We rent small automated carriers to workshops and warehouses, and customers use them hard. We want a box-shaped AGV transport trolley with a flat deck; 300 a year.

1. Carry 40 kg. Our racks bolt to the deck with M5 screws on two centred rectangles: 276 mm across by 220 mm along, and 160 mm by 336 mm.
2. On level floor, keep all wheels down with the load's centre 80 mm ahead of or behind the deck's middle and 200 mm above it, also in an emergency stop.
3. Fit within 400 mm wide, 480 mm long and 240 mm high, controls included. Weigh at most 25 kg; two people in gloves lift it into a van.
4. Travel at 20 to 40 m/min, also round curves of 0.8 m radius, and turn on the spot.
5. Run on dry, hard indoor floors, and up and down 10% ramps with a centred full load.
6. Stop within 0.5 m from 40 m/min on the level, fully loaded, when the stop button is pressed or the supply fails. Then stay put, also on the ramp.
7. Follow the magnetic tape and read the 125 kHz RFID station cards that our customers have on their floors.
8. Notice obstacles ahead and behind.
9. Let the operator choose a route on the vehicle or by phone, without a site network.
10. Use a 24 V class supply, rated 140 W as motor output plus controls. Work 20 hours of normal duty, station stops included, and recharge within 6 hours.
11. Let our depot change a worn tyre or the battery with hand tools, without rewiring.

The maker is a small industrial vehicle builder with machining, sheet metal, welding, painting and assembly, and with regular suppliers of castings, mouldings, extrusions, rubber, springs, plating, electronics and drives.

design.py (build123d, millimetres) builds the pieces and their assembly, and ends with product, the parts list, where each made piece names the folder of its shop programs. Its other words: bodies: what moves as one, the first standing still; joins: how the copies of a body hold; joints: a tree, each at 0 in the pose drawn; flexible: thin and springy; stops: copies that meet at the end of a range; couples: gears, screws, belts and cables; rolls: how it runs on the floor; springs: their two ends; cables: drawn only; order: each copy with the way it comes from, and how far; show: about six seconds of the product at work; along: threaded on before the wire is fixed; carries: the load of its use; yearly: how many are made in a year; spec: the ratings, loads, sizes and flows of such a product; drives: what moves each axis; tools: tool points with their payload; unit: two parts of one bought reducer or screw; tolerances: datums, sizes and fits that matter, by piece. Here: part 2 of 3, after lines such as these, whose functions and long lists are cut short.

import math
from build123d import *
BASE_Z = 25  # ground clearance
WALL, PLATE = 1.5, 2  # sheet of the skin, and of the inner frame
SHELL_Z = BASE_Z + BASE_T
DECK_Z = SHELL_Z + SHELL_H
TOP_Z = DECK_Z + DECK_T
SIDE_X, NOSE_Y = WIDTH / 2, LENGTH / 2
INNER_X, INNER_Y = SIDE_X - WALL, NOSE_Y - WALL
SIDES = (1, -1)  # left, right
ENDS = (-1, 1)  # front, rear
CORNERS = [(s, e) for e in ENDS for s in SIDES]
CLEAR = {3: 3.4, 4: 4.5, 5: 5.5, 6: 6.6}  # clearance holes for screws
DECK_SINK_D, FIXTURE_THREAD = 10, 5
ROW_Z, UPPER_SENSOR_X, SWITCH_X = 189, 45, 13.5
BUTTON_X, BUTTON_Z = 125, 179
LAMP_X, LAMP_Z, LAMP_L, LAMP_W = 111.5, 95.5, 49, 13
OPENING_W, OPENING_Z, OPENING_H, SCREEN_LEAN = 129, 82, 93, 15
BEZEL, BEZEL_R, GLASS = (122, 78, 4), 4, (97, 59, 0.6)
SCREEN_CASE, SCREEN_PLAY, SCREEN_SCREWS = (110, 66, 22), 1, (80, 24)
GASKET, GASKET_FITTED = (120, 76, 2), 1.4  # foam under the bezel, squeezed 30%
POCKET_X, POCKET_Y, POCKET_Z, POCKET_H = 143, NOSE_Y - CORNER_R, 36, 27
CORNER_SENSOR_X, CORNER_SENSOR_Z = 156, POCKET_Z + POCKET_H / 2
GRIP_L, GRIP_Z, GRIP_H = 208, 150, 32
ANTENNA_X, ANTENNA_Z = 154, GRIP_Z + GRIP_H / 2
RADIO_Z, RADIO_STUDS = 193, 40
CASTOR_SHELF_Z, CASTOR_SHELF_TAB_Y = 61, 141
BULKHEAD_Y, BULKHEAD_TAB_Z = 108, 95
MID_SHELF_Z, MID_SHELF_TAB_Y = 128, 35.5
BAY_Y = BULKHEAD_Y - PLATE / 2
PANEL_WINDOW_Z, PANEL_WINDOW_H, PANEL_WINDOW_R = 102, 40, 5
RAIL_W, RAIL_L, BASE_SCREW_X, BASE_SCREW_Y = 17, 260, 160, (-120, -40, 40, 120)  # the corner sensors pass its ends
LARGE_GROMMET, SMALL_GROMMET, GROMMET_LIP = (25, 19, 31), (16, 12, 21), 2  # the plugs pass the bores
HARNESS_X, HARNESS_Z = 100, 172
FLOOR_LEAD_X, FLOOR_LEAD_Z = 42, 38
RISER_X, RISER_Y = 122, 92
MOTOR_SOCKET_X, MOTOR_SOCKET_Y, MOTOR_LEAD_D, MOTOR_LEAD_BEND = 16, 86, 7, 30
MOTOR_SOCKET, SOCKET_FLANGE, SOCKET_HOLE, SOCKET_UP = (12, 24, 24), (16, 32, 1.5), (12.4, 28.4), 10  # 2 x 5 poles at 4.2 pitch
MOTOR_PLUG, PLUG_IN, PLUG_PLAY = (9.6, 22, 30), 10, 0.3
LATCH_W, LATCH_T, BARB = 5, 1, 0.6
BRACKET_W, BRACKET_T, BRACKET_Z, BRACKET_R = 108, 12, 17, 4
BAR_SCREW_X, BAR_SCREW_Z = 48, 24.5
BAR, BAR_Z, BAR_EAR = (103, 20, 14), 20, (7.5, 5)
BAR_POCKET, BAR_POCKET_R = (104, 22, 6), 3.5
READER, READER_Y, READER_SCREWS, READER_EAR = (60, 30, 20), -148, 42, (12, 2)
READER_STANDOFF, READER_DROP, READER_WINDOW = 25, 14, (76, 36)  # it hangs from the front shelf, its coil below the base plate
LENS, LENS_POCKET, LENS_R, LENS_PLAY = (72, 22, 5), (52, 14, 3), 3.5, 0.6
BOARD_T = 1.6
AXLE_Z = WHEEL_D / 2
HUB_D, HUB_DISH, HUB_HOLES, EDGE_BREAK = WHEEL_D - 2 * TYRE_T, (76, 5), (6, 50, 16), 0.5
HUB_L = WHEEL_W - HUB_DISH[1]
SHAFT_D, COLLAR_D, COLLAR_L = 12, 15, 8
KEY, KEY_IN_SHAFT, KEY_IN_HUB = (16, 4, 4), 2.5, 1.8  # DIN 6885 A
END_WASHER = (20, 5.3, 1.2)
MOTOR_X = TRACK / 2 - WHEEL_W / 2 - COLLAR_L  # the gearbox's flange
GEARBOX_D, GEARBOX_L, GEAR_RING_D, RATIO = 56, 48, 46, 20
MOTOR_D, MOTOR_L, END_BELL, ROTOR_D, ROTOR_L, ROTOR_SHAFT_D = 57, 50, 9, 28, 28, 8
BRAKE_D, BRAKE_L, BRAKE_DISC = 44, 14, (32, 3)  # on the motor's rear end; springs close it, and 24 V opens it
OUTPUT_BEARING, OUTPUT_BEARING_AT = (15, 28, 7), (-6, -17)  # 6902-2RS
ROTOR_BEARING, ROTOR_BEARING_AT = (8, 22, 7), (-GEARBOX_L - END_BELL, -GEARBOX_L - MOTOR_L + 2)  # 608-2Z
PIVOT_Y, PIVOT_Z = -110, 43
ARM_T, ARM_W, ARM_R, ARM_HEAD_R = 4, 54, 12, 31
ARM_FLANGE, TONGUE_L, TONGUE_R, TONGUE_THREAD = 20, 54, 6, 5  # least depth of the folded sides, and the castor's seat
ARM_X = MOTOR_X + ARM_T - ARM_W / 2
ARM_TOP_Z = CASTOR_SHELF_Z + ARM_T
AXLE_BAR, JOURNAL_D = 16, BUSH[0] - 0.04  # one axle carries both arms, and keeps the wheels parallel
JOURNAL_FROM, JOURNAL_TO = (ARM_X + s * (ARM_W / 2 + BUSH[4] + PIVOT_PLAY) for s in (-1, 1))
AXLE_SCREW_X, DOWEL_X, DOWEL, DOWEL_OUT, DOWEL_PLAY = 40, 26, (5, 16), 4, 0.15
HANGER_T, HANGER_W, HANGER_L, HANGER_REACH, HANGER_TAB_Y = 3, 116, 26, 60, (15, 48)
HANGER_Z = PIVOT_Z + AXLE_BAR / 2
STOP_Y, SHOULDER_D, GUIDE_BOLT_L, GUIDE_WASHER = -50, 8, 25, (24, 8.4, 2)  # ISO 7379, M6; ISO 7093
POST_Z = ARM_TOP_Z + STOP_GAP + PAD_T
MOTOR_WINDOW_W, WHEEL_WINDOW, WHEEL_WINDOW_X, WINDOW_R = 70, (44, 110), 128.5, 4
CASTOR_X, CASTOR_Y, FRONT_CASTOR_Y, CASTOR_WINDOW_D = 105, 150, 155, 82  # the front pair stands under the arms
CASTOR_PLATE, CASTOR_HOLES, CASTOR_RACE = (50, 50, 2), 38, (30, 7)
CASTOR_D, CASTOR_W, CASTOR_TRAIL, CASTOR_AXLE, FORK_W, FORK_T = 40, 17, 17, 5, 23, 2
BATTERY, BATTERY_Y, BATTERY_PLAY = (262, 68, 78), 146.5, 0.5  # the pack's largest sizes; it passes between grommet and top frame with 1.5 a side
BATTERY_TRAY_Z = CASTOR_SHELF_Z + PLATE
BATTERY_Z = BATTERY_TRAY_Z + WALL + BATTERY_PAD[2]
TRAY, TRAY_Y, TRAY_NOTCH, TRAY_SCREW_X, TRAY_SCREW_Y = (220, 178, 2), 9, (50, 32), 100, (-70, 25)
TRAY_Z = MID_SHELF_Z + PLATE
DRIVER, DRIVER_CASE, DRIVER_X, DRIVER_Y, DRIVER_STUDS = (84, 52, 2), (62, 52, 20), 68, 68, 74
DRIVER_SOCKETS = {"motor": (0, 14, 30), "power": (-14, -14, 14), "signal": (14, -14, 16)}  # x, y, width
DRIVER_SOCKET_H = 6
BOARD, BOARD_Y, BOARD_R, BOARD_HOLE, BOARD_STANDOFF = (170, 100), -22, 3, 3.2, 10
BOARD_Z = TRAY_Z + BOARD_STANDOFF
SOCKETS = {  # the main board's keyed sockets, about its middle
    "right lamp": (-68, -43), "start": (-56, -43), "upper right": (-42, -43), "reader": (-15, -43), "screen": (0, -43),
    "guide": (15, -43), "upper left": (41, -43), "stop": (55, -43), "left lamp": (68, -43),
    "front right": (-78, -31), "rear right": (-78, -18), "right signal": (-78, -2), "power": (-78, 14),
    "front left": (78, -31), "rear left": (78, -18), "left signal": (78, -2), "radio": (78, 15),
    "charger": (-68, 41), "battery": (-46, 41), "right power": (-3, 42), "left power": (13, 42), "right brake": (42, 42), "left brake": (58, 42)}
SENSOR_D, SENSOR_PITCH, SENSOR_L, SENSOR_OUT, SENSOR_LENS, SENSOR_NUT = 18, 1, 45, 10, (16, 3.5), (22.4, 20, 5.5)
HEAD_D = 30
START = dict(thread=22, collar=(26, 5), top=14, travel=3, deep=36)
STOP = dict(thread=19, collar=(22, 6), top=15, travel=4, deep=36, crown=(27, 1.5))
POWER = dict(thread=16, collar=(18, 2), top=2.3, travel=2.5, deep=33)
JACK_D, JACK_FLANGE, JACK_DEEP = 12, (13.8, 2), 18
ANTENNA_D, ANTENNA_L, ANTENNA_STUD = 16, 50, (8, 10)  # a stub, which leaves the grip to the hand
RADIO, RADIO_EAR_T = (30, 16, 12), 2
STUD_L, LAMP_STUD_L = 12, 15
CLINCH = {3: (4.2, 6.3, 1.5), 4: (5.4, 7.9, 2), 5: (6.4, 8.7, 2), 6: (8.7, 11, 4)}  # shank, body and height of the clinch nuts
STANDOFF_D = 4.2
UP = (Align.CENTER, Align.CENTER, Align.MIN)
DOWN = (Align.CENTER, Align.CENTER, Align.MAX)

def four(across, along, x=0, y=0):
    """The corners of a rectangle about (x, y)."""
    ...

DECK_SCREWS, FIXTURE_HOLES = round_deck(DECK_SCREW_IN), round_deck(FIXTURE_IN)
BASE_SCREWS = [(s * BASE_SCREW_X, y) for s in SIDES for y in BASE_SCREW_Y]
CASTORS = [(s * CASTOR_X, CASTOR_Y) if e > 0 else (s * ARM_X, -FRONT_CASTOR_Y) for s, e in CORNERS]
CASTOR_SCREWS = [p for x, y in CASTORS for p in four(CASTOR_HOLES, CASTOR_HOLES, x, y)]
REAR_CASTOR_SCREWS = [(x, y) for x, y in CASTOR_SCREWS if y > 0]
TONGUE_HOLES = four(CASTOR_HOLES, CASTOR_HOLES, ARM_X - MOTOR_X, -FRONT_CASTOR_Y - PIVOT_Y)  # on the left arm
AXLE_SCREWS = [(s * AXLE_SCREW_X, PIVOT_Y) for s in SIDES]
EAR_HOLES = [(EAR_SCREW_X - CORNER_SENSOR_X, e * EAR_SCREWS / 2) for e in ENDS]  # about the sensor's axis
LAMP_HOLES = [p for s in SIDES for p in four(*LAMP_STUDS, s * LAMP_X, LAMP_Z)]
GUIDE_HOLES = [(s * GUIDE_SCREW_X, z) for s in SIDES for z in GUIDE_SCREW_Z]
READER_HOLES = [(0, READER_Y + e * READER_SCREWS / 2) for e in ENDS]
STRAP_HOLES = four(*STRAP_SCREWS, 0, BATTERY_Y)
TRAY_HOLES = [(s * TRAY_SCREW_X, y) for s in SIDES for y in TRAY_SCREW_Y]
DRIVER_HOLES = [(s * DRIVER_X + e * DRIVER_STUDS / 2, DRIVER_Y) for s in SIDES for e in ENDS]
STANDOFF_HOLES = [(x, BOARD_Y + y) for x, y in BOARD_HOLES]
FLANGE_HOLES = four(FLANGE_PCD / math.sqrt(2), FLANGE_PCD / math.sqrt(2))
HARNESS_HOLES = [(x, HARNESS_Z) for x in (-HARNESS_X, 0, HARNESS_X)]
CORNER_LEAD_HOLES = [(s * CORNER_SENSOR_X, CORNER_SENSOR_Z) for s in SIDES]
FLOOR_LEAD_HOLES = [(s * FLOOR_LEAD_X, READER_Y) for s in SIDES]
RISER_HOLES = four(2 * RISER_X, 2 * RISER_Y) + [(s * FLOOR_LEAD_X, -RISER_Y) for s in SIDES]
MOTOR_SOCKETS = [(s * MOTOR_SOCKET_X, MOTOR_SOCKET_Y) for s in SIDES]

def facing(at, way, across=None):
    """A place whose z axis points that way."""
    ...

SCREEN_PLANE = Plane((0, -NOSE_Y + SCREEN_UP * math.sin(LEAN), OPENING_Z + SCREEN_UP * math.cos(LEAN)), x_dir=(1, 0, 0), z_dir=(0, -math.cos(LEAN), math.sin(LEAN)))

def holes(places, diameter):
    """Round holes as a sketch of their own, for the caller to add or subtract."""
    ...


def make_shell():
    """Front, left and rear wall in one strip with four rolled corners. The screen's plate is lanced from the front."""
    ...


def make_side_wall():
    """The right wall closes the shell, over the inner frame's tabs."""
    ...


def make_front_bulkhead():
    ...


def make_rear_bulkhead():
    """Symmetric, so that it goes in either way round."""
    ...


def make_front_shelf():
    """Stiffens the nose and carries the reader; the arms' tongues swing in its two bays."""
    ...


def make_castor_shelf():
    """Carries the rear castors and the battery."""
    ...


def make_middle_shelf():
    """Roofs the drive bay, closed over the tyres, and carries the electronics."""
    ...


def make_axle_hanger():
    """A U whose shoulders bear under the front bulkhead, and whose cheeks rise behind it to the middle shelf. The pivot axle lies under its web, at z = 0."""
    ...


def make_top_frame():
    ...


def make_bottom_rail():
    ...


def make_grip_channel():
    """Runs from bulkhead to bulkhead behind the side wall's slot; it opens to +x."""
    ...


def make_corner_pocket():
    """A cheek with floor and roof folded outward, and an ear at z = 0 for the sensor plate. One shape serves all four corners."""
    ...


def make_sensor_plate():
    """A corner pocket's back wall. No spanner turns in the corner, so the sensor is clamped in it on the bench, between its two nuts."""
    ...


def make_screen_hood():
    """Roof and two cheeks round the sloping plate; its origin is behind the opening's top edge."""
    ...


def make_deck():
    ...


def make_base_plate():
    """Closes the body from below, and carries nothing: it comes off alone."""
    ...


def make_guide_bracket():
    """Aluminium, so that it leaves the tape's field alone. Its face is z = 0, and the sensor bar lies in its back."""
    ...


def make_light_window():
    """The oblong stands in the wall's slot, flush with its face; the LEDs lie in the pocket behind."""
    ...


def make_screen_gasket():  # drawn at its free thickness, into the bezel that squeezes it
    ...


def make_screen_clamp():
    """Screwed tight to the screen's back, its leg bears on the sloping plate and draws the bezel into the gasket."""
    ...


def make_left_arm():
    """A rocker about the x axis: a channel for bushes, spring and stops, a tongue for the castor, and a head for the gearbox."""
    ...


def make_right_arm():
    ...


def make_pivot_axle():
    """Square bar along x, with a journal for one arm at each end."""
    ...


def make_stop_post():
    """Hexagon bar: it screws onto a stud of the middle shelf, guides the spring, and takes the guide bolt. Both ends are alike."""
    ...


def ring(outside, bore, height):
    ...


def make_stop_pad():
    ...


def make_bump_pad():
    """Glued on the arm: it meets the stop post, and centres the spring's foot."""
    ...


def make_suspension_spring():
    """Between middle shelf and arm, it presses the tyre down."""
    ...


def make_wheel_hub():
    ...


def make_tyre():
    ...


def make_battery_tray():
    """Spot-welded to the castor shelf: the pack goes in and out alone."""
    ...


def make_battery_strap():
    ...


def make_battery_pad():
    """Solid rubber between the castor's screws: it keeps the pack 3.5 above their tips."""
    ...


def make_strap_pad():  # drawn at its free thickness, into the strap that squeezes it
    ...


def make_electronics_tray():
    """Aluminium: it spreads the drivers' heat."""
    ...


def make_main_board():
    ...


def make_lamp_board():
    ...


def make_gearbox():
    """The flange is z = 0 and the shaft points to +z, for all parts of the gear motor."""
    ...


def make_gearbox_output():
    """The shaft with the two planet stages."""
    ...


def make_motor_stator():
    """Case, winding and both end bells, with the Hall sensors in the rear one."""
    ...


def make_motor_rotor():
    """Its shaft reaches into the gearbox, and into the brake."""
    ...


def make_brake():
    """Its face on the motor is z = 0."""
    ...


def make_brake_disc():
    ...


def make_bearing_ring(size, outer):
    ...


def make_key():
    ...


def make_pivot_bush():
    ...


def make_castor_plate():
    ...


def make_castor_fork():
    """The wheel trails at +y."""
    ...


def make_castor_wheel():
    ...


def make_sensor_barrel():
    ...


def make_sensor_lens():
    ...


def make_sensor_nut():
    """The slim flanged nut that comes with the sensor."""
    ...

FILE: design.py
def make_button_body(button, plunger):
    collar, high = button["collar"]
    with BuildPart() as body:
        Cylinder(collar / 2, high, align=UP)
        chamfer(body.edges().group_by(Axis.Z)[-1], 0.8)
        Cylinder(button["thread"] / 2, 15, align=DOWN)
        Cylinder(button["thread"] / 2 - 1, button["deep"] - 6, align=DOWN)  # contact block
        with GridLocations(5, 5, 2, 2):
            Box(0.5, 2.8, button["deep"], align=DOWN)
        with Locations((0, 0, -1 - button["travel"])):
            Cylinder(plunger / 2 + 0.1, high + 1 + button["travel"], align=UP, mode=Mode.SUBTRACT)
    return body.part


def make_start_head(button, plunger, edge):
    under = button["collar"][1] + button["travel"]
    with BuildPart() as head:
        with Locations((0, 0, under)):
            Cylinder(HEAD_D / 2, button["top"] - under, align=UP)
        fillet(head.edges().group_by(Axis.Z)[-1], edge)
        chamfer(head.edges().group_by(Axis.Z)[0], button["top"] - under - edge - 2.5)
        with Locations((0, 0, -1)):
            Cylinder(plunger / 2, under + 1, align=UP)
    return head.part


def make_stop_head(button, plunger, edge):
    """A raised crown on the skirt that the fingers twist."""
    under, (crown, raised) = button["collar"][1] + button["travel"], button["crown"]
    with BuildPart() as head:
        with Locations((0, 0, under)):
            Cylinder(HEAD_D / 2, button["top"] - under - raised, align=UP)
            fillet(head.edges().filter_by(GeomType.CIRCLE), edge)
            Cylinder(crown / 2, button["top"] - under, align=UP)
        fillet(head.edges().group_by(Axis.Z)[-1], edge)
        with Locations((0, 0, -1)):
            Cylinder(plunger / 2, under + 1, align=UP)
    return head.part


def make_flush_button(button, plunger):
    with BuildPart() as cap:
        with Locations((0, 0, -1)):
            Cylinder(plunger / 2, button["top"] + 1, align=UP)
        fillet(cap.edges().group_by(Axis.Z)[-1], 0.25)
    return cap.part


def make_charging_socket():
    """For a 5.5 x 2.5 barrel plug."""
    with BuildPart() as socket:
        Cylinder(JACK_FLANGE[0] / 2, JACK_FLANGE[1], align=UP)
        chamfer(socket.edges().group_by(Axis.Z)[-1], 0.5)
        Cylinder(JACK_D / 2, JACK_DEEP - 4, align=DOWN)
        with GridLocations(1, 4, 1, 2):
            Box(2.2, 0.4, JACK_DEEP, align=DOWN)
        with Locations((0, 0, JACK_FLANGE[1])):
            Cylinder(6.3 / 2, 10, align=DOWN, mode=Mode.SUBTRACT)
        with Locations((0, 0, 1)):
            Cylinder(2.45 / 2, 10, align=DOWN)
    return socket.part


def make_screen():
    with BuildPart() as screen:
        with BuildSketch(Plane.XY.offset(GASKET_FITTED)):
            RectangleRounded(*BEZEL[:2], BEZEL_R)
        extrude(amount=BEZEL[2] - GASKET_FITTED)
        fillet(screen.edges().group_by(Axis.Z)[-1], 1.5)
        with Locations((0, 0, BEZEL[2])):
            Box(*GLASS[:2], GLASS[2] + 0.2, align=DOWN, mode=Mode.SUBTRACT)
        with Locations((0, 0, GASKET_FITTED)):
            Box(*SCREEN_CASE[:2], SCREEN_CASE[2] + GASKET_FITTED, align=DOWN)
        with Locations(*[(x, y, -SCREEN_CASE[2]) for x, y in four(*SCREEN_SCREWS)]):
            Cylinder(3 / 2, 7, align=UP, mode=Mode.SUBTRACT)
    return screen.part


def make_screen_glass():
    with BuildPart() as glass:
        with Locations((0, 0, BEZEL[2] - 0.2)):
            Box(*GLASS, align=DOWN)
    return glass.part


def make_antenna():
    """A stub with a rounded end, on its screw."""
    stud, long = ANTENNA_STUD
    with BuildPart() as antenna:
        Cylinder(ANTENNA_D / 2, ANTENNA_L, align=UP)
        fillet(antenna.edges().group_by(Axis.Z)[-1], 3)
        Cylinder(stud / 2, long, align=DOWN)
    return antenna.part


# ---------------------------------------------------------------- bought: electric units
def make_radio():
    with BuildPart() as radio:
        with BuildSketch():
            RectangleRounded(RADIO_STUDS + 10, RADIO[1], 2)
            add(holes([(e * RADIO_STUDS / 2, 0) for e in ENDS], CLEAR[3]), mode=Mode.SUBTRACT)
        extrude(amount=RADIO_EAR_T)
        Box(*RADIO, align=UP)
    return radio.part


def make_guide_sensor():
    with BuildPart() as bar:
        with BuildSketch():
            RectangleRounded(*BAR[:2], BRACKET_R)
            add(holes([(s * BAR_SCREW_X, BAR_SCREW_Z - BAR_Z - BAR[1] / 2) for s in SIDES], CLEAR[3]), mode=Mode.SUBTRACT)
        extrude(amount=BAR_EAR[1])
        Box(BAR[0] - 2 * BAR_EAR[0], *BAR[1:], align=UP)
    return bar.part


def make_rfid_reader():
    with BuildPart() as reader:
        with BuildSketch(Plane.XY.offset(-READER_DROP)):
            RectangleRounded(*READER[:2], WINDOW_R)
        extrude(amount=READER[2])
        fillet(reader.edges().group_by(Axis.Z)[0], 2)
        with BuildSketch():
            RectangleRounded(READER_EAR[0], READER_SCREWS + 8, 3)
            add(holes([(0, e * READER_SCREWS / 2) for e in ENDS], CLEAR[3]), mode=Mode.SUBTRACT)
        extrude(amount=READER_EAR[1])
    return reader.part


def make_motor_driver():
    with BuildPart() as driver:
        with BuildSketch():
            RectangleRounded(*DRIVER[:2], 2)
            add(holes([(e * DRIVER_STUDS / 2, 0) for e in ENDS], CLEAR[3]), mode=Mode.SUBTRACT)
        extrude(amount=DRIVER[2])
        Box(*DRIVER_CASE, align=UP)
        for x, y, wide in DRIVER_SOCKETS.values():
            with Locations((x, y, DRIVER_CASE[2])):
                Box(wide, 10, DRIVER_SOCKET_H, align=UP)
        with Locations((0, 0, DRIVER_CASE[2])):  # vent slots
            with GridLocations(6, 1, 9, 1):
                Box(2, 12, 3, align=DOWN, mode=Mode.SUBTRACT)
    return driver.part


def make_battery():
    with BuildPart() as battery:
        Box(*BATTERY, align=UP)
        fillet(battery.edges(), 3)
    return battery.part


def make_grommet(size):
    hole, bore, flange = size
    with BuildPart() as grommet:
        with Locations((0, 0, 0), (0, 0, -PLATE - GROMMET_LIP)):
            Cylinder(flange / 2, GROMMET_LIP, align=UP)
        fillet(grommet.edges().filter_by(GeomType.CIRCLE), 0.4 * GROMMET_LIP)
        Cylinder(hole / 2, PLATE, align=DOWN)
        Hole(bore / 2)
    return grommet.part


def make_motor_socket():
    """Snaps into the shelf from above, with its flange on z = 0, and opens downward."""
    wide, long, high = MOTOR_SOCKET
    mouth, ear = SOCKET_UP - high, SOCKET_HOLE[1] / 2 - 0.1
    with BuildPart() as socket:
        with Locations((0, 0, mouth)):
            Box(*MOTOR_SOCKET, align=UP)
        Box(*SOCKET_FLANGE, align=UP)
        with BuildSketch(Plane.YZ):  # two ears catch under the sheet
            Polygon((long / 2, mouth), (ear, mouth), (ear, -PLATE - 3), (ear + BARB, -PLATE - 0.1), (ear - LATCH_T, -PLATE - 0.1), (ear - LATCH_T, mouth + 2), (long / 2, mouth + 2), align=None)
            mirror(about=Plane.YZ)
        extrude(amount=LATCH_W / 2, both=True)
        with Locations((0, 0, mouth)):
            Box(MOTOR_PLUG[0] + PLUG_PLAY, MOTOR_PLUG[1] + PLUG_PLAY, PLUG_IN, align=UP, mode=Mode.SUBTRACT)
            with Locations((wide / 2, 0, 3)):  # window for the plug's latch
                Box(2 * LATCH_T + 1, LATCH_W + 1, 4, align=UP, mode=Mode.SUBTRACT)
    return socket.part


def make_motor_plug():
    """In the socket's frame."""
    mouth, side = SOCKET_UP - MOTOR_SOCKET[2], MOTOR_SOCKET[0] / 2 + 0.1
    with BuildPart() as plug:
        with Locations((0, 0, mouth + PLUG_IN)):
            Box(*MOTOR_PLUG, align=DOWN)
        chamfer(plug.edges().group_by(Axis.Z)[-1], EDGE_BREAK)
        with BuildSketch(Plane.XZ.shift_origin((0, 0, mouth))):  # thumb latch
            Polygon((0, -10), (side + LATCH_T, -10), (side + LATCH_T, 6), (side, 6), (side - BARB, 3.8), (side - BARB, 3.1), (side, 3.1), (side, -8), (0, -8), align=None)
        extrude(amount=LATCH_W / 2, both=True)
    return plug.part


# ---------------------------------------------------------------- bought: fasteners
def make_button_screw(d, length):
    """ISO 7380."""
    with BuildPart() as screw:
        Cylinder(0.95 * d, 0.55 * d, align=UP)
        fillet(screw.edges().group_by(Axis.Z)[-1], 0.45 * d)
        Cylinder(d / 2, length, align=DOWN)
        with BuildSketch(Plane.XY.offset(0.55 * d)):
            RegularPolygon(0.3 * d, 6, major_radius=False)
        extrude(amount=-0.4 * d, mode=Mode.SUBTRACT)
    return screw.part


def cross_recess(d):
    with BuildSketch(mode=Mode.PRIVATE) as cross:
        Rectangle(d, d / 4)
        Rectangle(d / 4, d)
    return cross.sketch


def make_pan_screw(d, length):
    """ISO 7045."""
    head, high = {3: (5.6, 2.4), 4: (8, 3.1)}[d]
    with BuildPart() as screw:
        Cylinder(head / 2, high, align=UP)
        fillet(screw.edges().group_by(Axis.Z)[-1], high / 2)
        Cylinder(d / 2, length, align=DOWN)
        with BuildSketch(Plane.XY.offset(high)):
            add(cross_recess(d))
        extrude(amount=-0.7 * high, mode=Mode.SUBTRACT)
    return screw.part


def make_deck_screw(d, length):
    """ISO 7046."""
    with BuildPart() as screw:
        Cone(d / 2, DECK_SINK_D / 2, (DECK_SINK_D - d) / 2, align=DOWN)
        Cylinder(0.93 * d, length, align=DOWN, mode=Mode.INTERSECT)
        Cylinder(d / 2, length, align=DOWN)
        with BuildSketch():
            add(cross_recess(d))
        extrude(amount=-1.8, mode=Mode.SUBTRACT)
    return screw.part


def make_shoulder_screw(length):
    """ISO 7379; the shoulder's end is z = 0."""
    with BuildPart() as screw:
        Cylinder(6 / 2, 11, align=DOWN)
        Cylinder(SHOULDER_D / 2 - 0.02, length, align=UP)
        with Locations((0, 0, length)):
            Cylinder(13 / 2, 5.5, align=UP)
        chamfer(screw.edges().group_by(Axis.Z)[0] + screw.edges().group_by(Axis.Z)[-1], EDGE_BREAK)
        with BuildSketch(Plane.XY.offset(length + 5.5)):
            RegularPolygon(2, 6, major_radius=False)
        extrude(amount=-3.3, mode=Mode.SUBTRACT)
    return screw.part


def make_nut(d, flats, high, lock=0):
    with BuildPart() as nut:
        with BuildSketch():
            RegularPolygon(flats / 2, 6, major_radius=False)
        extrude(amount=high)
        if lock:
            Cylinder(0.47 * flats, high + lock, align=UP)
        Hole(d / 2)
    return nut.part


def make_clinch_nut(d):
    shank, body, high = CLINCH[d]
    with BuildPart() as nut:
        Cylinder(body / 2, high, align=UP)
        Cylinder(shank / 2, 0.9, align=DOWN)
        Hole(d / 2)
    return nut.part


def make_stud(d, length):
    with BuildPart() as stud:
        Cylinder(d / 2, length, align=UP)
        chamfer(stud.edges().group_by(Axis.Z)[-1], d / 10)
    return stud.part


def make_dowel():
    """ISO 2338."""
    with BuildPart() as dowel:
        Cylinder(DOWEL[0] / 2, DOWEL[1], align=UP)
        chamfer(dowel.edges().filter_by(GeomType.CIRCLE), EDGE_BREAK)
    return dowel.part


# ---------------------------------------------------------------- places
FORWARD, REARWARD, UPWARD, DOWNWARD = (0, -1, 0), (0, 1, 0), (0, 0, 1), (0, 0, -1)
TURNED = Rot(0, 0, 180)


def front(x, z, behind=0):
    """On the front wall, looking out."""
    return facing((x, -NOSE_Y + behind, z), FORWARD)


def inside(x, z, behind=WALL):
    """Behind the front wall, looking in."""
    return facing((x, -NOSE_Y + behind, z), REARWARD)


def gear_motor(s, along=0):
    return facing((s * (MOTOR_X + along), 0, AXLE_Z), (s, 0, 0))


def on_pivot(s, out, way):
    return facing((s * (ARM_X + out), PIVOT_Y, PIVOT_Z), (s * way, 0, 0))


def on_guide(s, z, way=UPWARD):
    return facing((s * ARM_X, STOP_Y, z), way)


def on_bulkhead(e, x, z):
    """On its face toward the vehicle's end."""
    return facing((x, e * (BULKHEAD_Y + PLATE / 2), z), (0, e, 0))


def level(places, z, way=UPWARD):
    return [facing((x, y, z), way) for x, y in places]


POCKETS = [facing((s * CORNER_SENSOR_X, e * POCKET_Y, CORNER_SENSOR_Z), (0, e, 0), (s, 0, 0)) for s, e in CORNERS]
SENSORS = [front(s * UPPER_SENSOR_X, ROW_Z) for s in SIDES] + [place * Rot(0, 0, 180 * (s == e)) for place, (s, e) in zip(POCKETS, CORNERS)]
SENSOR_WALLS = [WALL] * len(SIDES) + [PLATE] * len(CORNERS)
BAR_Y = -INNER_Y + BRACKET_T - BAR_POCKET[2]
READER_Z = CASTOR_SHELF_Z + PLATE - READER_STANDOFF - READER_EAR[1]
GUIDE_HEAD_Z = POST_Z - GUIDE_BOLT_L
PLUG_Z = TRAY_Z + SOCKET_UP - MOTOR_SOCKET[2] + PLUG_IN - MOTOR_PLUG[2]  # its lower end
DRIVER_Z = TRAY_Z + TRAY[2]

if __name__ == "__main__":
    bottom_rail, grip_channel, corner_pocket = make_bottom_rail(), make_grip_channel(), make_corner_pocket()
    light_window, lamp_board, screen_clamp, battery_pad, motor_driver = make_light_window(), make_lamp_board(), make_screen_clamp(), make_battery_pad(), make_motor_driver()
    bush, dowel, stop_post, stop_pad, brake, brake_disc = make_pivot_bush(), make_dowel(), make_stop_post(), make_stop_pad(), make_brake(), make_brake_disc()
    gearbox, output, stator, rotor, key, hub, tyre = make_gearbox(), make_gearbox_output(), make_motor_stator(), make_motor_rotor(), make_key(), make_wheel_hub(), make_tyre()
    output_outer, output_inner = make_bearing_ring(OUTPUT_BEARING, True), make_bearing_ring(OUTPUT_BEARING, False)
    rotor_outer, rotor_inner = make_bearing_ring(ROTOR_BEARING, True), make_bearing_ring(ROTOR_BEARING, False)
    castor_plate, castor_fork, castor_wheel = make_castor_plate(), make_castor_fork(), make_castor_wheel()
    sensor_barrel, sensor_lens, sensor_nut, sensor_plate = make_sensor_barrel(), make_sensor_lens(), make_sensor_nut(), make_sensor_plate()
    bump_pad, spring, m3_clinch = make_bump_pad(), make_suspension_spring(), make_clinch_nut(3)
    large_grommet, small_grommet = make_grommet(LARGE_GROMMET), make_grommet(SMALL_GROMMET)
    m5_screw, m4_screw, m3_screw, deck_screw = make_button_screw(5, 10), make_button_screw(4, 10), make_pan_screw(3, 6), make_deck_screw(5, 10)
    bracket_screw, bar_screw, axle_screw, guide_bolt = make_pan_screw(4, 10), make_pan_screw(3, 10), make_button_screw(6, 25), make_shoulder_screw(GUIDE_BOLT_L)
    m6_clinch, m5_clinch, m4_clinch, m3_nut = make_clinch_nut(6), make_clinch_nut(5), make_clinch_nut(4), make_nut(3, 5.5, 2.4, 1.6)
    stud, lamp_stud, post_stud, guide_washer = make_stud(3, STUD_L), make_stud(3, LAMP_STUD_L), make_stud(6, STUD_L), ring(*GUIDE_WASHER)
    board_standoff, reader_standoff, end_washer = ring(STANDOFF_D, 3, BOARD_STANDOFF), ring(STANDOFF_D, 3, READER_STANDOFF), ring(*END_WASHER)
    castor_screw, strap_pad, motor_socket, motor_plug = make_button_screw(5, 8), make_strap_pad(), make_motor_socket(), make_motor_plug()
    screen = Location(SCREEN_PLANE)
    assembly = Compound(children=[
        Location() * make_shell(),  # Shell-1
        facing((-SIDE_X, 0, 0), (1, 0, 0)) * make_side_wall(),  # Side wall-1
        facing((0, -BAY_Y, 0), FORWARD) * make_front_bulkhead(),  # Front bulkhead-1
        facing((0, BAY_Y + PLATE, 0), FORWARD) * make_rear_bulkhead(),  # Rear bulkhead-1
        Pos(0, 0, CASTOR_SHELF_Z) * make_front_shelf(),  # Front shelf-1
        Pos(0, 0, CASTOR_SHELF_Z) * make_castor_shelf(),  # Castor shelf-1
        Pos(0, PIVOT_Y, HANGER_Z) * make_axle_hanger(),  # Axle hanger-1
        Pos(0, 0, MID_SHELF_Z) * make_middle_shelf(),  # Middle shelf-1
        Pos(0, 0, DECK_Z - PLATE) * make_top_frame(),  # Top frame-1
        *[Pos(s * BASE_SCREW_X, 0, SHELL_Z) * bottom_rail for s in SIDES],  # Bottom rail
        *[turn * Pos(INNER_X, 0, GRIP_Z + GRIP_H / 2) * grip_channel for turn in (Location(), TURNED)],  # Grip channel
        *[place * corner_pocket for place in POCKETS],  # Corner pocket
        Pos(0, -INNER_Y, OPENING_Z + OPENING_H) * make_screen_hood(),  # Screen hood-1
        *[inside(x, z, 0) * lamp_stud for x, z in LAMP_HOLES],  # Lamp stud
        *[facing((SIDE_X, e * RADIO_STUDS / 2, RADIO_Z), (-1, 0, 0)) * stud for e in ENDS],  # Radio stud
        *[place * m5_clinch for place in level(REAR_CASTOR_SCREWS, CASTOR_SHELF_Z + PLATE)],  # Castor clinch nut
        *[place * m6_clinch for place in level(AXLE_SCREWS, HANGER_Z + HANGER_T)],  # Axle clinch nut
        *[place * m4_clinch for place in level(STRAP_HOLES, CASTOR_SHELF_Z, DOWNWARD)],  # Strap clinch nut
        *[place * m4_clinch for place in level(TRAY_HOLES, MID_SHELF_Z, DOWNWARD)],  # Tray clinch nut
        *[place * m4_clinch for place in level(BASE_SCREWS, SHELL_Z + PLATE)],  # Rail clinch nut
        *[place * m5_clinch for place in level(DECK_SCREWS, DECK_Z - PLATE, DOWNWARD)],  # Deck clinch nut
        *[pocket * place * m3_clinch for pocket in POCKETS for place in level(EAR_HOLES, WALL)],  # Pocket clinch nut
        Pos(0, 0, TOP_Z) * make_deck(),  # Deck-1
        *[place * deck_screw for place in level(DECK_SCREWS, TOP_Z)],  # Deck screw
        Pos(0, 0, BASE_Z) * make_base_plate(),  # Base plate-1
        *[place * m4_screw for place in level(BASE_SCREWS, BASE_Z, DOWNWARD)],  # Base screw
        *[on_bulkhead(e, x, z) * large_grommet for e in ENDS for x, z in HARNESS_HOLES if x < 0 or e < 0],  # Harness grommet
        *[on_bulkhead(e, x, z) * small_grommet for e in ENDS for x, z in CORNER_LEAD_HOLES],  # Bulkhead grommet
        *[place * small_grommet for place in level(RISER_HOLES, TRAY_Z) + level(FLOOR_LEAD_HOLES, CASTOR_SHELF_Z + PLATE)],  # Shelf grommet
        *[facing((x, y, TRAY_Z), UPWARD, (x, 0, 0)) * motor_socket for x, y in MOTOR_SOCKETS],  # Motor socket
        *[facing((x, y, TRAY_Z), UPWARD, (x, 0, 0)) * motor_plug for x, y in MOTOR_SOCKETS],  # Motor plug
        screen * make_screen_gasket(),  # Screen gasket-1
        screen * make_screen(),  # Touchscreen-1
        screen * make_screen_glass(),  # Touchscreen glass-1
        *[screen * turn * screen_clamp for turn in (Location(), TURNED)],  # Screen clamp
        *[screen * place * m3_screw for place in level(four(*SCREEN_SCREWS), -SCREEN_CASE[2] - WALL, DOWNWARD)],  # Screen screw
        *[place * sensor_barrel for place in SENSORS],  # Obstacle sensor
        *[place * sensor_lens for place in SENSORS],  # Obstacle sensor lens
        *[place * sensor_nut for place in SENSORS],  # Sensor front nut
        *[place * facing((0, 0, -wall), DOWNWARD) * sensor_nut for place, wall in zip(SENSORS, SENSOR_WALLS)],  # Sensor back nut
        *[place * sensor_plate for place in POCKETS],  # Sensor plate
        *[pocket * place * m3_screw for pocket in POCKETS for place in level(EAR_HOLES, -PLATE, DOWNWARD)],  # Sensor plate screw with thread lock
        front(-BUTTON_X, BUTTON_Z) * make_button_body(START, 18),  # Start button-1
        front(-BUTTON_X, BUTTON_Z) * make_start_head(START, 18, 3),  # Start button head-1
        inside(-BUTTON_X, BUTTON_Z) * make_nut(START["thread"], 25, 3),  # Start button nut-1
        front(BUTTON_X, BUTTON_Z) * make_button_body(STOP, 15),  # Emergency stop button-1
        front(BUTTON_X, BUTTON_Z) * make_stop_head(STOP, 15, 1),  # Emergency stop head-1
        inside(BUTTON_X, BUTTON_Z) * make_nut(STOP["thread"], 22, 3),  # Emergency stop nut-1
        front(SWITCH_X, ROW_Z) * make_button_body(POWER, 12),  # Power button-1
        front(SWITCH_X, ROW_Z) * make_flush_button(POWER, 12),  # Power button cap-1
        inside(SWITCH_X, ROW_Z) * make_nut(POWER["thread"], 18, 3),  # Power button nut-1
        front(-SWITCH_X, ROW_Z) * make_charging_socket(),  # Charging socket-1
        inside(-SWITCH_X, ROW_Z) * make_nut(JACK_D, 14, 4.3),  # Charging socket nut-1
        *[front(s * LAMP_X, LAMP_Z, WALL) * light_window for s in SIDES],  # Light window
        *[front(s * LAMP_X, LAMP_Z, WALL + LENS[2] + BOARD_T) * lamp_board for s in SIDES],  # Lamp board
        *[inside(x, z, WALL + LENS[2] + BOARD_T) * m3_nut for x, z in LAMP_HOLES],  # Lamp nut
        facing((0, -INNER_Y, BRACKET_Z), REARWARD, (-1, 0, 0)) * make_guide_bracket(),  # Guide bracket-1
        *[front(x, z) * bracket_screw for x, z in GUIDE_HOLES],  # Bracket screw with thread lock
        facing((0, BAR_Y, BAR_Z + BAR[1] / 2), REARWARD, (-1, 0, 0)) * make_guide_sensor(),  # Guide sensor-1
        *[facing((s * BAR_SCREW_X, BAR_Y + BAR_EAR[1], BAR_SCREW_Z), REARWARD) * bar_screw for s in SIDES],  # Guide sensor screw
        facing((ANTENNA_X, BAY_Y, ANTENNA_Z), FORWARD) * make_antenna(),  # Antenna-1
        on_bulkhead(1, ANTENNA_X, ANTENNA_Z) * make_nut(ANTENNA_STUD[0], 13, 4),  # Antenna nut-1
        facing((INNER_X, 0, RADIO_Z), (-1, 0, 0)) * make_radio(),  # Radio module-1
        *[facing((INNER_X - RADIO_EAR_T, e * RADIO_STUDS / 2, RADIO_Z), (-1, 0, 0)) * m3_nut for e in ENDS],  # Radio nut
        *[place * reader_standoff for place in level(READER_HOLES, CASTOR_SHELF_Z + PLATE, DOWNWARD)],  # Reader standoff

        Pos(0, READER_Y, READER_Z) * make_rfid_reader(),  # RFID reader-1
        *[place * m3_screw for place in level(READER_HOLES, READER_Z, DOWNWARD)],  # Reader screw
        *[place * castor_plate for place in level(CASTORS, CASTOR_SHELF_Z)],  # Castor plate
        *[place * castor_fork for place in level(CASTORS, CASTOR_SHELF_Z)],  # Castor fork
        *[facing((x, y + CASTOR_TRAIL, CASTOR_D / 2), (1, 0, 0)) * castor_wheel for x, y in CASTORS],  # Castor wheel
        *[place * castor_screw for place in level(CASTOR_SCREWS, CASTOR_SHELF_Z - CASTOR_PLATE[2], DOWNWARD)],  # Castor screw
        Pos(0, PIVOT_Y, PIVOT_Z) * make_pivot_axle(),  # Pivot axle-1
        *[Pos(s * DOWEL_X, PIVOT_Y, HANGER_Z + DOWEL_OUT - DOWEL[1]) * dowel for s in SIDES],  # Axle dowel
        *[place * axle_screw for place in level(AXLE_SCREWS, HANGER_Z - AXLE_BAR, DOWNWARD)],  # Axle screw with thread lock
        Pos(MOTOR_X, PIVOT_Y, PIVOT_Z) * make_left_arm(),  # Left arm-1
        Pos(-MOTOR_X, PIVOT_Y, PIVOT_Z) * make_right_arm(),  # Right arm-1
        *[on_pivot(s, way * ARM_W / 2, way) * bush for s in SIDES for way in (1, -1)],  # Pivot bush
        *[on_pivot(s, JOURNAL_TO - ARM_X, 1) * end_washer for s in SIDES],  # Pivot washer
        *[on_pivot(s, JOURNAL_TO - ARM_X + END_WASHER[2], 1) * m5_screw for s in SIDES],  # Pivot screw with thread lock
        *[on_guide(s, TRAY_Z, DOWNWARD) * post_stud for s in SIDES],  # Post stud
        *[on_guide(s, POST_Z) * stop_post for s in SIDES],  # Stop post
        *[on_guide(s, POST_Z, DOWNWARD) * guide_bolt for s in SIDES],  # Guide bolt
        *[on_guide(s, GUIDE_HEAD_Z) * guide_washer for s in SIDES],  # Guide washer
        *[on_guide(s, GUIDE_HEAD_Z + GUIDE_WASHER[2]) * stop_pad for s in SIDES],  # Stop pad
        *[on_guide(s, ARM_TOP_Z) * bump_pad for s in SIDES],  # Bump pad
        *[on_guide(s, ARM_TOP_Z) * spring for s in SIDES],  # Suspension spring
        *[gear_motor(s) * gearbox for s in SIDES],  # Gearbox
        *[gear_motor(s) * output for s in SIDES],  # Gearbox output
        *[gear_motor(s, z) * output_outer for s in SIDES for z in OUTPUT_BEARING_AT],  # Output bearing outer ring
        *[gear_motor(s, z) * output_inner for s in SIDES for z in OUTPUT_BEARING_AT],  # Output bearing inner ring
        *[gear_motor(s) * stator for s in SIDES],  # Motor stator
        *[gear_motor(s) * rotor for s in SIDES],  # Motor rotor
        *[gear_motor(s, -GEARBOX_L - MOTOR_L) * brake for s in SIDES],  # Brake
        *[gear_motor(s, -GEARBOX_L - MOTOR_L - BRAKE_DISC[1] - 0.1) * brake_disc for s in SIDES],  # Brake disc
        *[gear_motor(s, z) * rotor_outer for s in SIDES for z in ROTOR_BEARING_AT],  # Rotor bearing outer ring
        *[gear_motor(s, z) * rotor_inner for s in SIDES for z in ROTOR_BEARING_AT],  # Rotor bearing inner ring
        *[gear_motor(s) * place * m5_screw for s in SIDES for place in level(FLANGE_HOLES, ARM_T)],  # Gearbox screw with thread lock
        *[gear_motor(s) * facing((SHAFT_D / 2 - KEY_IN_SHAFT, 0, COLLAR_L + HUB_L / 2), (1, 0, 0), UPWARD) * key for s in SIDES],  # Key
        *[gear_motor(s, COLLAR_L) * hub for s in SIDES],  # Wheel hub
        *[gear_motor(s, COLLAR_L) * tyre for s in SIDES],  # Tyre
        *[gear_motor(s, COLLAR_L + HUB_L) * end_washer for s in SIDES],  # Wheel washer
        *[gear_motor(s, COLLAR_L + HUB_L + END_WASHER[2]) * m5_screw for s in SIDES],  # Wheel screw with thread lock
        Pos(0, 0, TRAY_Z) * make_electronics_tray(),  # Electronics tray-1
        *[place * m4_screw for place in level(TRAY_HOLES, DRIVER_Z)],  # Tray screw with thread lock
        *[place * board_standoff for place in level(STANDOFF_HOLES, TRAY_Z)],  # Board standoff
        Pos(0, BOARD_Y, BOARD_Z) * make_main_board(),  # Main board-1
        *[place * m3_screw for place in level(STANDOFF_HOLES, BOARD_Z + BOARD_T)],  # Board screw
        *[place * stud for place in level(DRIVER_HOLES, TRAY_Z)],  # Driver stud
        *[Pos(s * DRIVER_X, DRIVER_Y, DRIVER_Z) * motor_driver for s in SIDES],  # Motor driver
        *[place * m3_nut for place in level(DRIVER_HOLES, DRIVER_Z + DRIVER[2])],  # Driver nut
        Pos(0, BATTERY_Y, BATTERY_TRAY_Z) * make_battery_tray(),  # Battery tray-1
        *[Pos(s * CASTOR_X, BATTERY_Y, BATTERY_TRAY_Z + WALL) * battery_pad for s in SIDES],  # Battery pad
        *[Pos(s * CASTOR_X, BATTERY_Y, BATTERY_Z + BATTERY[2]) * strap_pad for s in SIDES],  # Strap pad
        Pos(0, BATTERY_Y, BATTERY_Z) * make_battery(),  # Battery-1
        Pos(0, BATTERY_Y, BATTERY_TRAY_Z + WALL) * make_battery_strap(),  # Battery strap-1
        *[place * m4_screw for place in level(STRAP_HOLES, BATTERY_TRAY_Z + WALL + PLATE)],  # Strap screw
    ])


# ---------------------------------------------------------------- the product's lists
def copies(name, first, last=None):
    """Name-first to Name-last; with one number, the first so many."""
    return [f"{name}-{k}" for k in (range(first, last + 1) if last else range(1, first + 1))]


def share(name, each, k):
    """The k-th run of so many copies."""
    return copies(name, each * (k - 1) + 1, each * k)


def thread(male, d, pitch, start, end, x=0, y=0):
    return {"male": male, "d": d, "pitch": pitch, "from": [x, y, start], "to": [x, y, end]}


def made(folder, material, finish):
    return {"folder": folder, "material": material, "finish": finish}


def bought(name, material, finish, grams, *threads):
    return {"bought": name, "material": material, "finish": finish, "grams": grams, **({"threads": list(threads)} if threads else {})}


def put(names, way, travel, **more):
    return {"put": [names] if isinstance(names, str) else names, "from": list(way), "travel": travel, **more}


def lead_in(names, *path):
    """Straight moves, from its place outward."""
    return {"put": [names] if isinstance(names, str) else names, "path": [list(move) for move in path]}


def group(name, first, *steps):
    return {"group": name, "steps": [{"put": [first]}, *steps]}


def cable(d, finish, *corners, start="frame", first_bend=None):
    """A lead along straight runs, with bends of a little over three diameters at its corners. Its first run belongs to the body start."""
    points = [Vector(p) for p in corners]
    ways = [(b - a).normalized() for a, b in zip(points, points[1:])]
    through = [(points[0], ways[0])]
    for corner, before, after in zip(points[1:], ways, ways[1:]):
        radius = first_bend if first_bend and len(through) == 1 else 3.3 * d
        setback = radius * math.tan(math.radians(before.get_angle(after)) / 2)
        through += [(corner - before * setback, before), (corner + after * setback, after)]
    through.append((points[-1], ways[-1]))
    return {"d": d, "finish": finish, "through": [["frame" if k > 1 else start, [round(v, 2) for v in at], [round(v, 3) for v in way]] for k, (at, way) in enumerate(through)]}


def into(socket, z, dx=0):
    """The last two corners of a lead that comes along at this height and drops into a socket of the main board."""
    x, y = SOCKETS[socket]
    return (x + dx, BOARD_Y + y, z), (x + dx, BOARD_Y + y, BOARD_Z + BOARD_T)


def onto_driver(s, socket, z):
    x, y, _ = DRIVER_SOCKETS[socket]
    return (s * DRIVER_X + x, DRIVER_Y + y, z), (s * DRIVER_X + x, DRIVER_Y + y, DRIVER_Z + DRIVER_CASE[2] + DRIVER_SOCKET_H)


def motor_lead(d, s, x, case, dy, hand):
    """From the back of a motor's or brake's case, in one wide bend up into the plug."""
    plug = (s * MOTOR_SOCKET_X, MOTOR_SOCKET_Y + dy)
    return cable(d, BLACK, (s * x, case / 2, AXLE_Z), (*plug, AXLE_Z), (*plug, PLUG_Z), start=f"{hand} arm", first_bend=MOTOR_LEAD_BEND)


def from_motor_socket(s, dy, z):
    return [(s * MOTOR_SOCKET_X, MOTOR_SOCKET_Y + dy, high) for high in (TRAY_Z + SOCKET_UP, z)]


def panel_lead(d, x, z, deep, way_x, way_z, socket):
    """From the back of a part on the front wall, through a grommet of the front bulkhead, to the main board."""
    y, z_in = -NOSE_Y + deep, HARNESS_Z + way_z
    return cable(d, BLACK, (x, y, z), (x, y + 11, z), (way_x, -BULKHEAD_Y - 13, z_in), (way_x, -BULKHEAD_Y + 14, z_in), *into(socket, z_in))


def floor_lead(s, start, socket):
    """From guide sensor or reader up through the front shelf, through the middle of the bulkhead's window, and up through the middle shelf."""
    x, high = s * FLOOR_LEAD_X, 162
    return cable(3.5, BLACK, (*start, FLOOR_LEAD_Z), (x, READER_Y, FLOOR_LEAD_Z), (x, READER_Y, PANEL_WINDOW_Z), (x, -RISER_Y, PANEL_WINDOW_Z), (x, -RISER_Y, high), *into(socket, high))


def corner_lead(s, e, socket):
    """From a corner sensor through the bulkhead, up the drive bay and through the middle shelf."""
    x, y, high = s * CORNER_SENSOR_X, e * RISER_Y, 163
    along = [(s * RISER_X, BOARD_Y + SOCKETS[socket][1], high)] if e > 0 else []
    return cable(3.5, BLACK, (x, e * (POCKET_Y + SENSOR_OUT - SENSOR_L), CORNER_SENSOR_Z), (x, y, CORNER_SENSOR_Z), (x, y, 80), (s * RISER_X, y, 114), (s * RISER_X, y, high), *along, *into(socket, high))


BLACK, RED, GREY = "black rubber", "red rubber", "grey rubber"
WHITE = "#eef0f0 paint"
STEEL, FRAME_STEEL = "steel DC01", "mild steel S235"
HANDS = [(1, 1, "left"), (2, -1, "right")]
CASTOR_NAMES = ["front left", "front right", "rear left", "rear right"]
CASTOR_CARRIERS = ["left arm", "right arm", "frame", "frame"]
INNER_FRAME = ["Front bulkhead-1", "Rear bulkhead-1", "Front shelf-1", "Castor shelf-1", "Middle shelf-1", "Top frame-1"]
GEAR_MOTOR = "brushless planetary gear motor 57 mm, 24 V 60 W 3000 rpm, gearbox 20:1, 3 N m, Hall encoder, spring-applied brake 0.15 N m"
CASTOR = "swivel castor, top plate 50 x 50, 40 x 17 polyurethane, 61 high, 60 kg"
SENSOR = "infrared obstacle sensor M18 x 1, 5 V 25 mA, NPN, 0.8 m"
SCREEN = "serial touchscreen 4.3 inch, panel mount, RS232, 24 V 2 W"
START_BUTTON = "mushroom push button 22 mm, 30 mm head, momentary, 1 NO, 24 V 3 A"
STOP_BUTTON = "emergency stop button 19 mm, 30 mm head, twist release, 2 NC, 24 V 3 A"
POWER_BUTTON = "stainless power switch M16 x 1, latching, with green lamp, 24 V 3 A"
JACK = "charging socket for a 5.5 x 2.5 plug, M12 x 1, metal body, 30 V 10 A"
ANTENNA = "stub antenna 2.4 GHz, 50 long, screw mount M8"
SLOPE_WAY = tuple(round(v, 4) for v in SCREEN_PLANE.z_dir)
SCREEN_BACK = SCREEN_PLANE.from_local_coords((0, 0, -SCREEN_CASE[2]))


def drive_steps(k, s, hand):
    """One arm with its gear motor, wheel and castor is built aside, and slid onto the axle."""
    out, back = (s, 0, 0), (-s, 0, 0)
    unit = [f"{name}-{k}" for name in ("Gearbox", "Gearbox output", "Motor stator", "Motor rotor", "Brake", "Brake disc")]
    unit += [c for name in ("Output", "Rotor") for side in ("outer", "inner") for c in share(f"{name} bearing {side} ring", 2, k)]
    return [group(f"{hand} drive", f"{hand.title()} arm-1",
                  put(f"Pivot bush-{2 * k - 1}", out, 12), put(f"Pivot bush-{2 * k}", back, 12), put(f"Bump pad-{k}", UPWARD, 10), put(unit, back, 40),
                  put(share("Gearbox screw with thread lock", 4, k), out, 15), put(f"Key-{k}", REARWARD, 10),
                  group(f"{hand} wheel", f"Wheel hub-{k}", put(f"Tyre-{k}", out, 30)),  # the tyre is vulcanised onto the hub, not slid on
                  put(f"@{hand} wheel", out, 30),
                  put(f"Wheel washer-{k}", out, 10), put(f"Wheel screw with thread lock-{k}", out, 15), *castor_steps(k)),
            put(f"@{hand} drive", out, 70), put(f"Pivot washer-{k}", out, 30), put(f"Pivot screw with thread lock-{k}", out, 40)]


def castor_steps(k):
    return [put([f"Castor plate-{k}", f"Castor fork-{k}", f"Castor wheel-{k}"], DOWNWARD, 40), put(share("Castor screw", 4, k), DOWNWARD, 15)]


def sensor_step(k, e):
    return put([f"Obstacle sensor-{k}", f"Obstacle sensor lens-{k}", f"Sensor front nut-{k}"], (0, e, 0), 60)


def corner_sensor_steps(k, e):
    """Both nuts are tightened on the bench. Plate and sensor then rise behind the pocket, slide into it, and are screwed on from the drive bay."""
    sensor, inward = k + len(SIDES), (0, -e, 0)
    return [group(f"corner sensor {k}", f"Sensor plate-{k}", sensor_step(sensor, e), put(f"Sensor back nut-{sensor}", inward, 40)),
            lead_in(f"@corner sensor {k}", (0, -e * (SENSOR_OUT + 1), 0), (0, 0, -45)), put(share("Sensor plate screw with thread lock", 2, k), inward, 100)]


product = {
    "name": "Box-shaped AGV transport trolley",
    "yearly": 300,
    "pieces": {
        **{name: made(name.lower().replace(" ", "_"), STEEL, WHITE) for name in (
            "Shell", "Side wall", "Front bulkhead", "Rear bulkhead", "Front shelf", "Castor shelf", "Middle shelf", "Top frame", "Bottom rail", "Grip channel",
            "Screen hood", "Battery tray", "Corner pocket", "Sensor plate")},
        "Axle hanger": made("axle_hanger", FRAME_STEEL, WHITE),
        "Deck": made("deck", "aluminium 5052-H32", "#2e2e2b paint"),
        "Base plate": made("base_plate", FRAME_STEEL, WHITE),
        "Guide bracket": {**made("guide_bracket", "aluminium 6061-T6", "#58e000 paint"),
                          "threads": [thread(False, 4, 0.7, 0, BRACKET_T, x, z - BRACKET_Z) for x, z in GUIDE_HOLES]},
        "Light window": made("light_window", "acrylic", "#22e060 plastic"),
        "Screen gasket": made("screen_gasket", "foam", "dark grey foam"),
        "Screen clamp": made("screen_clamp", STEEL, "zinc steel"),
        **{f"{hand.title()} arm": {**made(f"{hand}_arm", FRAME_STEEL, "zinc steel"), "threads": [
            thread(False, TONGUE_THREAD, 0.8, CASTOR_SHELF_Z - PIVOT_Z, ARM_TOP_Z - PIVOT_Z, s * x, y) for x, y in TONGUE_HOLES]} for k, s, hand in HANDS},
        "Pivot axle": made("pivot_axle", "steel C45", "blackened steel"),
        "Stop post": made("stop_post", "aluminium 6061-T6", "aluminium"),
        "Stop pad": made("stop_pad", "rubber NR", BLACK),
        "Bump pad": made("bump_pad", "rubber NR", BLACK),
        "Suspension spring": made("suspension_spring", "spring steel", "blackened steel"),
        "Wheel hub": made("wheel_hub", "aluminium 6061-T6", "aluminium"),
        "Tyre": made("tyre", "rubber NR", BLACK),
        "Battery strap": made("battery_strap", STEEL, "zinc steel"),
        "Battery pad": made("battery_pad", "rubber NR", BLACK),
        "Strap pad": made("strap_pad", "foam", "dark grey foam"),
        "Electronics tray": made("electronics_tray", "aluminium 5052-H32", "aluminium"),
        "Main board": made("main_board", "FR4", "green plastic"),
        "Lamp board": made("lamp_board", "FR4", "green plastic"),
        "Gearbox": bought(GEAR_MOTOR, "steel", "steel", 400, *(thread(False, 5, 0.8, 0, -10, x, y) for x, y in FLANGE_HOLES)),
        "Gearbox output": bought(GEAR_MOTOR, "steel C45", "steel", 290, thread(False, 5, 0.8, COLLAR_L + HUB_L - EDGE_BREAK, COLLAR_L + HUB_L - 12)),
        "Output bearing outer ring": bought(GEAR_MOTOR, "bearing steel 100Cr6", "steel", 11),
        "Output bearing inner ring": bought(GEAR_MOTOR, "bearing steel 100Cr6", "steel", 5),
        "Motor stator": bought(GEAR_MOTOR, "steel, copper and aluminium", "black paint", 430),
        "Motor rotor": bought(GEAR_MOTOR, "steel and magnets", "steel", 150),
        "Brake": bought(GEAR_MOTOR, "steel and copper", "zinc steel", 110),
        "Brake disc": bought(GEAR_MOTOR, "friction lining on a steel hub", "dark grey plastic", 6),
        "Rotor bearing outer ring": bought(GEAR_MOTOR, "bearing steel 100Cr6", "steel", 8),
        "Rotor bearing inner ring": bought(GEAR_MOTOR, "bearing steel 100Cr6", "steel", 4),
        "Key": bought("parallel key DIN6885 A 4 x 4 x 16, steel C45", "steel C45", "bright steel", 1.9),
        **{name: bought("large or penny washer M5, 20 x 1.2, zinc steel", "steel", "zinc steel", 2.7) for name in ("Wheel washer", "Pivot washer")},
        "Guide washer": bought("large or penny washer ISO7093 M8, 24 x 2, zinc steel", "steel", "zinc steel", 6.2),
        "Pivot bush": bought("flanged plain bush 12 x 14 x 9, flange 20, plastic", "filled pa6 with solid lubricant", "dark grey plastic", 0.77),
        "Guide bolt": bought("shoulder screw 8 x 25, M6, ISO 7379, 12.9", "alloy steel 12.9", "blackened steel", 17, thread(True, 6, 1, -2.6, -11)),
        "Axle dowel": {"bought": f"ISO2338 {DOWEL[0]}x{DOWEL[1]}"},
        "Castor plate": bought(CASTOR, "zinc steel", "zinc steel", 55),
        "Castor fork": bought(CASTOR, "zinc steel", "zinc steel", 45),
        "Castor wheel": bought(CASTOR, "polyurethane", "grey rubber", 22),
        "Touchscreen": bought(SCREEN, "ABS", "#858585 plastic", 150, *(thread(False, 3, 0.5, -SCREEN_CASE[2], 7 - SCREEN_CASE[2], x, y) for x, y in four(*SCREEN_SCREWS))),
        "Touchscreen glass": bought(SCREEN, "glass", "#1560b0 plastic", 10),
        "Obstacle sensor": bought(SENSOR, "PBT", "#c08020 plastic", 18, thread(True, SENSOR_D, SENSOR_PITCH, SENSOR_OUT - SENSOR_LENS[1], SENSOR_OUT - SENSOR_L)),
        "Obstacle sensor lens": bought(SENSOR, "PC", "#93409b plastic", 1),
        **{name: bought(SENSOR, "PA6", "black plastic", 1, thread(False, SENSOR_D, SENSOR_PITCH, 0, SENSOR_NUT[2])) for name in ("Sensor front nut", "Sensor back nut")},
        "Start button": bought(START_BUTTON, "nickel brass", "nickel", 35, thread(True, START["thread"], 1, 0, -15)),
        "Start button head": bought(START_BUTTON, "PA6", "#18e848 plastic", 6),
        "Start button nut": bought(START_BUTTON, "nickel brass", "nickel", 4, thread(False, START["thread"], 1, 0, 3)),
        "Emergency stop button": bought(STOP_BUTTON, "stainless steel 304", "stainless steel", 30, thread(True, STOP["thread"], 1, 0, -15)),
        "Emergency stop head": bought(STOP_BUTTON, "PA6", "#e81826 plastic", 7),
        "Emergency stop nut": bought(STOP_BUTTON, "nickel brass", "nickel", 3, thread(False, STOP["thread"], 1, 0, 3)),
        "Power button": bought(POWER_BUTTON, "stainless steel 304", "stainless steel", 13.7, thread(True, POWER["thread"], 1, 0, -15)),
        "Power button cap": bought(POWER_BUTTON, "stainless steel 304", "stainless steel", 2.3),
        "Power button nut": bought(POWER_BUTTON, "nickel brass", "nickel", 2.4, thread(False, POWER["thread"], 1, 0, 3)),
        "Charging socket": bought(JACK, "aluminium", "black paint", 5, thread(True, JACK_D, 1, 0, 4 - JACK_DEEP)),
        "Charging socket nut": bought(JACK, "nickel brass", "nickel", 2, thread(False, JACK_D, 1, 0, 4.3)),
        "Antenna": bought(ANTENNA, "ABS and steel", "#3a3a3c plastic", 15, thread(True, ANTENNA_STUD[0], 1.25, 0, -ANTENNA_STUD[1])),
        "Radio module": bought("serial Bluetooth radio module 2.4 GHz, 5 V 0.12 A, for an outside antenna", "ABS", "blue plastic", 15),  # a phone chooses the route through it
        "Guide sensor": bought("magnetic tape guide sensor, 8 points, potted, RS232, 24 V 1 W", "epoxy", "black plastic", 50),
        "RFID reader": bought("RFID reader 125 kHz, serial, 5 V 0.1 A", "ABS", "dark grey plastic", 35),
        "Motor driver": bought("brushless motor driver 24 V, 5 A, 10 A peak, Hall input, with winding brake", "aluminium", "#30343a paint", 130),
        "Battery": bought("lithium-ion battery 7S8P, 25.2 V 28 Ah, with protection board and thermistor", "cells in PVC sleeve", "#2a62c8 plastic", 3200),
        "Harness grommet": {**bought("rubber grommet for a 25 mm hole, 25 x 19, 2 mm panel", "rubber", BLACK, 2.8), "flexible": True},
        **{name: {**bought("rubber grommet for a 16 mm hole, 16 x 12, 2 mm panel", "rubber", BLACK, 1.4), "flexible": True} for name in ("Bulkhead grommet", "Shelf grommet")},
        "Motor socket": bought("panel socket, 2 x 5 poles, 4.2 pitch, keyed, snap-in, 9 A", "PA6", "white plastic", 7),
        "Motor plug": bought("cable plug, 2 x 5 poles, 4.2 pitch, keyed, with latch and strain relief, 9 A", "PA6", "white plastic", 8),
        "Deck screw": bought("countersunk cross-head screw ISO 7046 M5 x 10", "steel", "zinc steel", 2, thread(True, 5, 0.8, -2.7, -10)),
        "Bracket screw with thread lock": {"bought": "ISO7045 M4x10", "finish": "zinc steel"},
        "Guide sensor screw": {"bought": "ISO7045 M3x10", "finish": "stainless steel"},
        # Castor, base and strap screws, stop posts and guide bolts go in with medium thread lock too.
        "Castor screw": {"bought": "ISO7380 M5x8"},
        **{name: {"bought": "ISO7380 M5x10"} for name in ("Pivot screw with thread lock", "Gearbox screw with thread lock", "Wheel screw with thread lock")},
        **{name: {"bought": "ISO7380 M4x10"} for name in ("Base screw", "Tray screw with thread lock", "Strap screw")},
        **{name: {"bought": "ISO7045 M3x6"} for name in ("Screen screw", "Reader screw", "Board screw", "Sensor plate screw with thread lock")},
        **{name: {"bought": "ISO10511 M3"} for name in ("Lamp nut", "Radio nut", "Driver nut")},
        "Axle screw with thread lock": {"bought": "ISO7380 M6x25"},
        "Axle clinch nut": {"bought": "CLINCH M6"},
        "Pocket clinch nut": {"bought": "CLINCH M3"},
        "Antenna nut": {"bought": "ISO4035 M8"},
        **{name: {"bought": "CLINCH M5"} for name in ("Castor clinch nut", "Deck clinch nut")},
        **{name: {"bought": "CLINCH M4"} for name in ("Strap clinch nut", "Tray clinch nut", "Rail clinch nut")},
        **{name: {"bought": f"STUD M3x{length}", "finish": WHITE} for name, length in (("Lamp stud", LAMP_STUD_L), ("Radio stud", STUD_L))},
        "Driver stud": {"bought": f"STUD M3x{STUD_L}"},
        "Post stud": {"bought": f"STUD M6x{STUD_L}"},
        "Board standoff": {"bought": f"STANDOFF M3x{BOARD_STANDOFF}"},
        "Reader standoff": {"bought": f"STANDOFF M3x{READER_STANDOFF}"},
    },
    "bodies": {
        "frame": ["Shell-1"],
        **{f"{hand} arm": [f"{hand.title()} arm-1", f"Gearbox-{k}", f"Motor stator-{k}", f"Brake-{k}", f"Bump pad-{k}", *share("Pivot bush", 2, k), *share("Gearbox screw with thread lock", 4, k),
                           *share("Output bearing outer ring", 2, k), *share("Rotor bearing outer ring", 2, k), f"Castor plate-{k}", *share("Castor screw", 4, k)] for k, s, hand in HANDS},
        **{f"{hand} wheel": [*(f"{name}-{k}" for name in ("Gearbox output", "Key", "Wheel hub", "Tyre", "Wheel washer", "Wheel screw with thread lock")),
                             *share("Output bearing inner ring", 2, k)] for k, s, hand in HANDS},
        **{f"{hand} rotor": [f"Motor rotor-{k}", f"Brake disc-{k}", *share("Rotor bearing inner ring", 2, k)] for k, s, hand in HANDS},
        **{f"{name} fork": [f"Castor fork-{k}"] for k, name in enumerate(CASTOR_NAMES, 1)},
        **{f"{name} castor": [f"Castor wheel-{k}"] for k, name in enumerate(CASTOR_NAMES, 1)},
        "start": ["Start button head-1"], "stop": ["Emergency stop head-1"], "power": ["Power button cap-1"],
    },
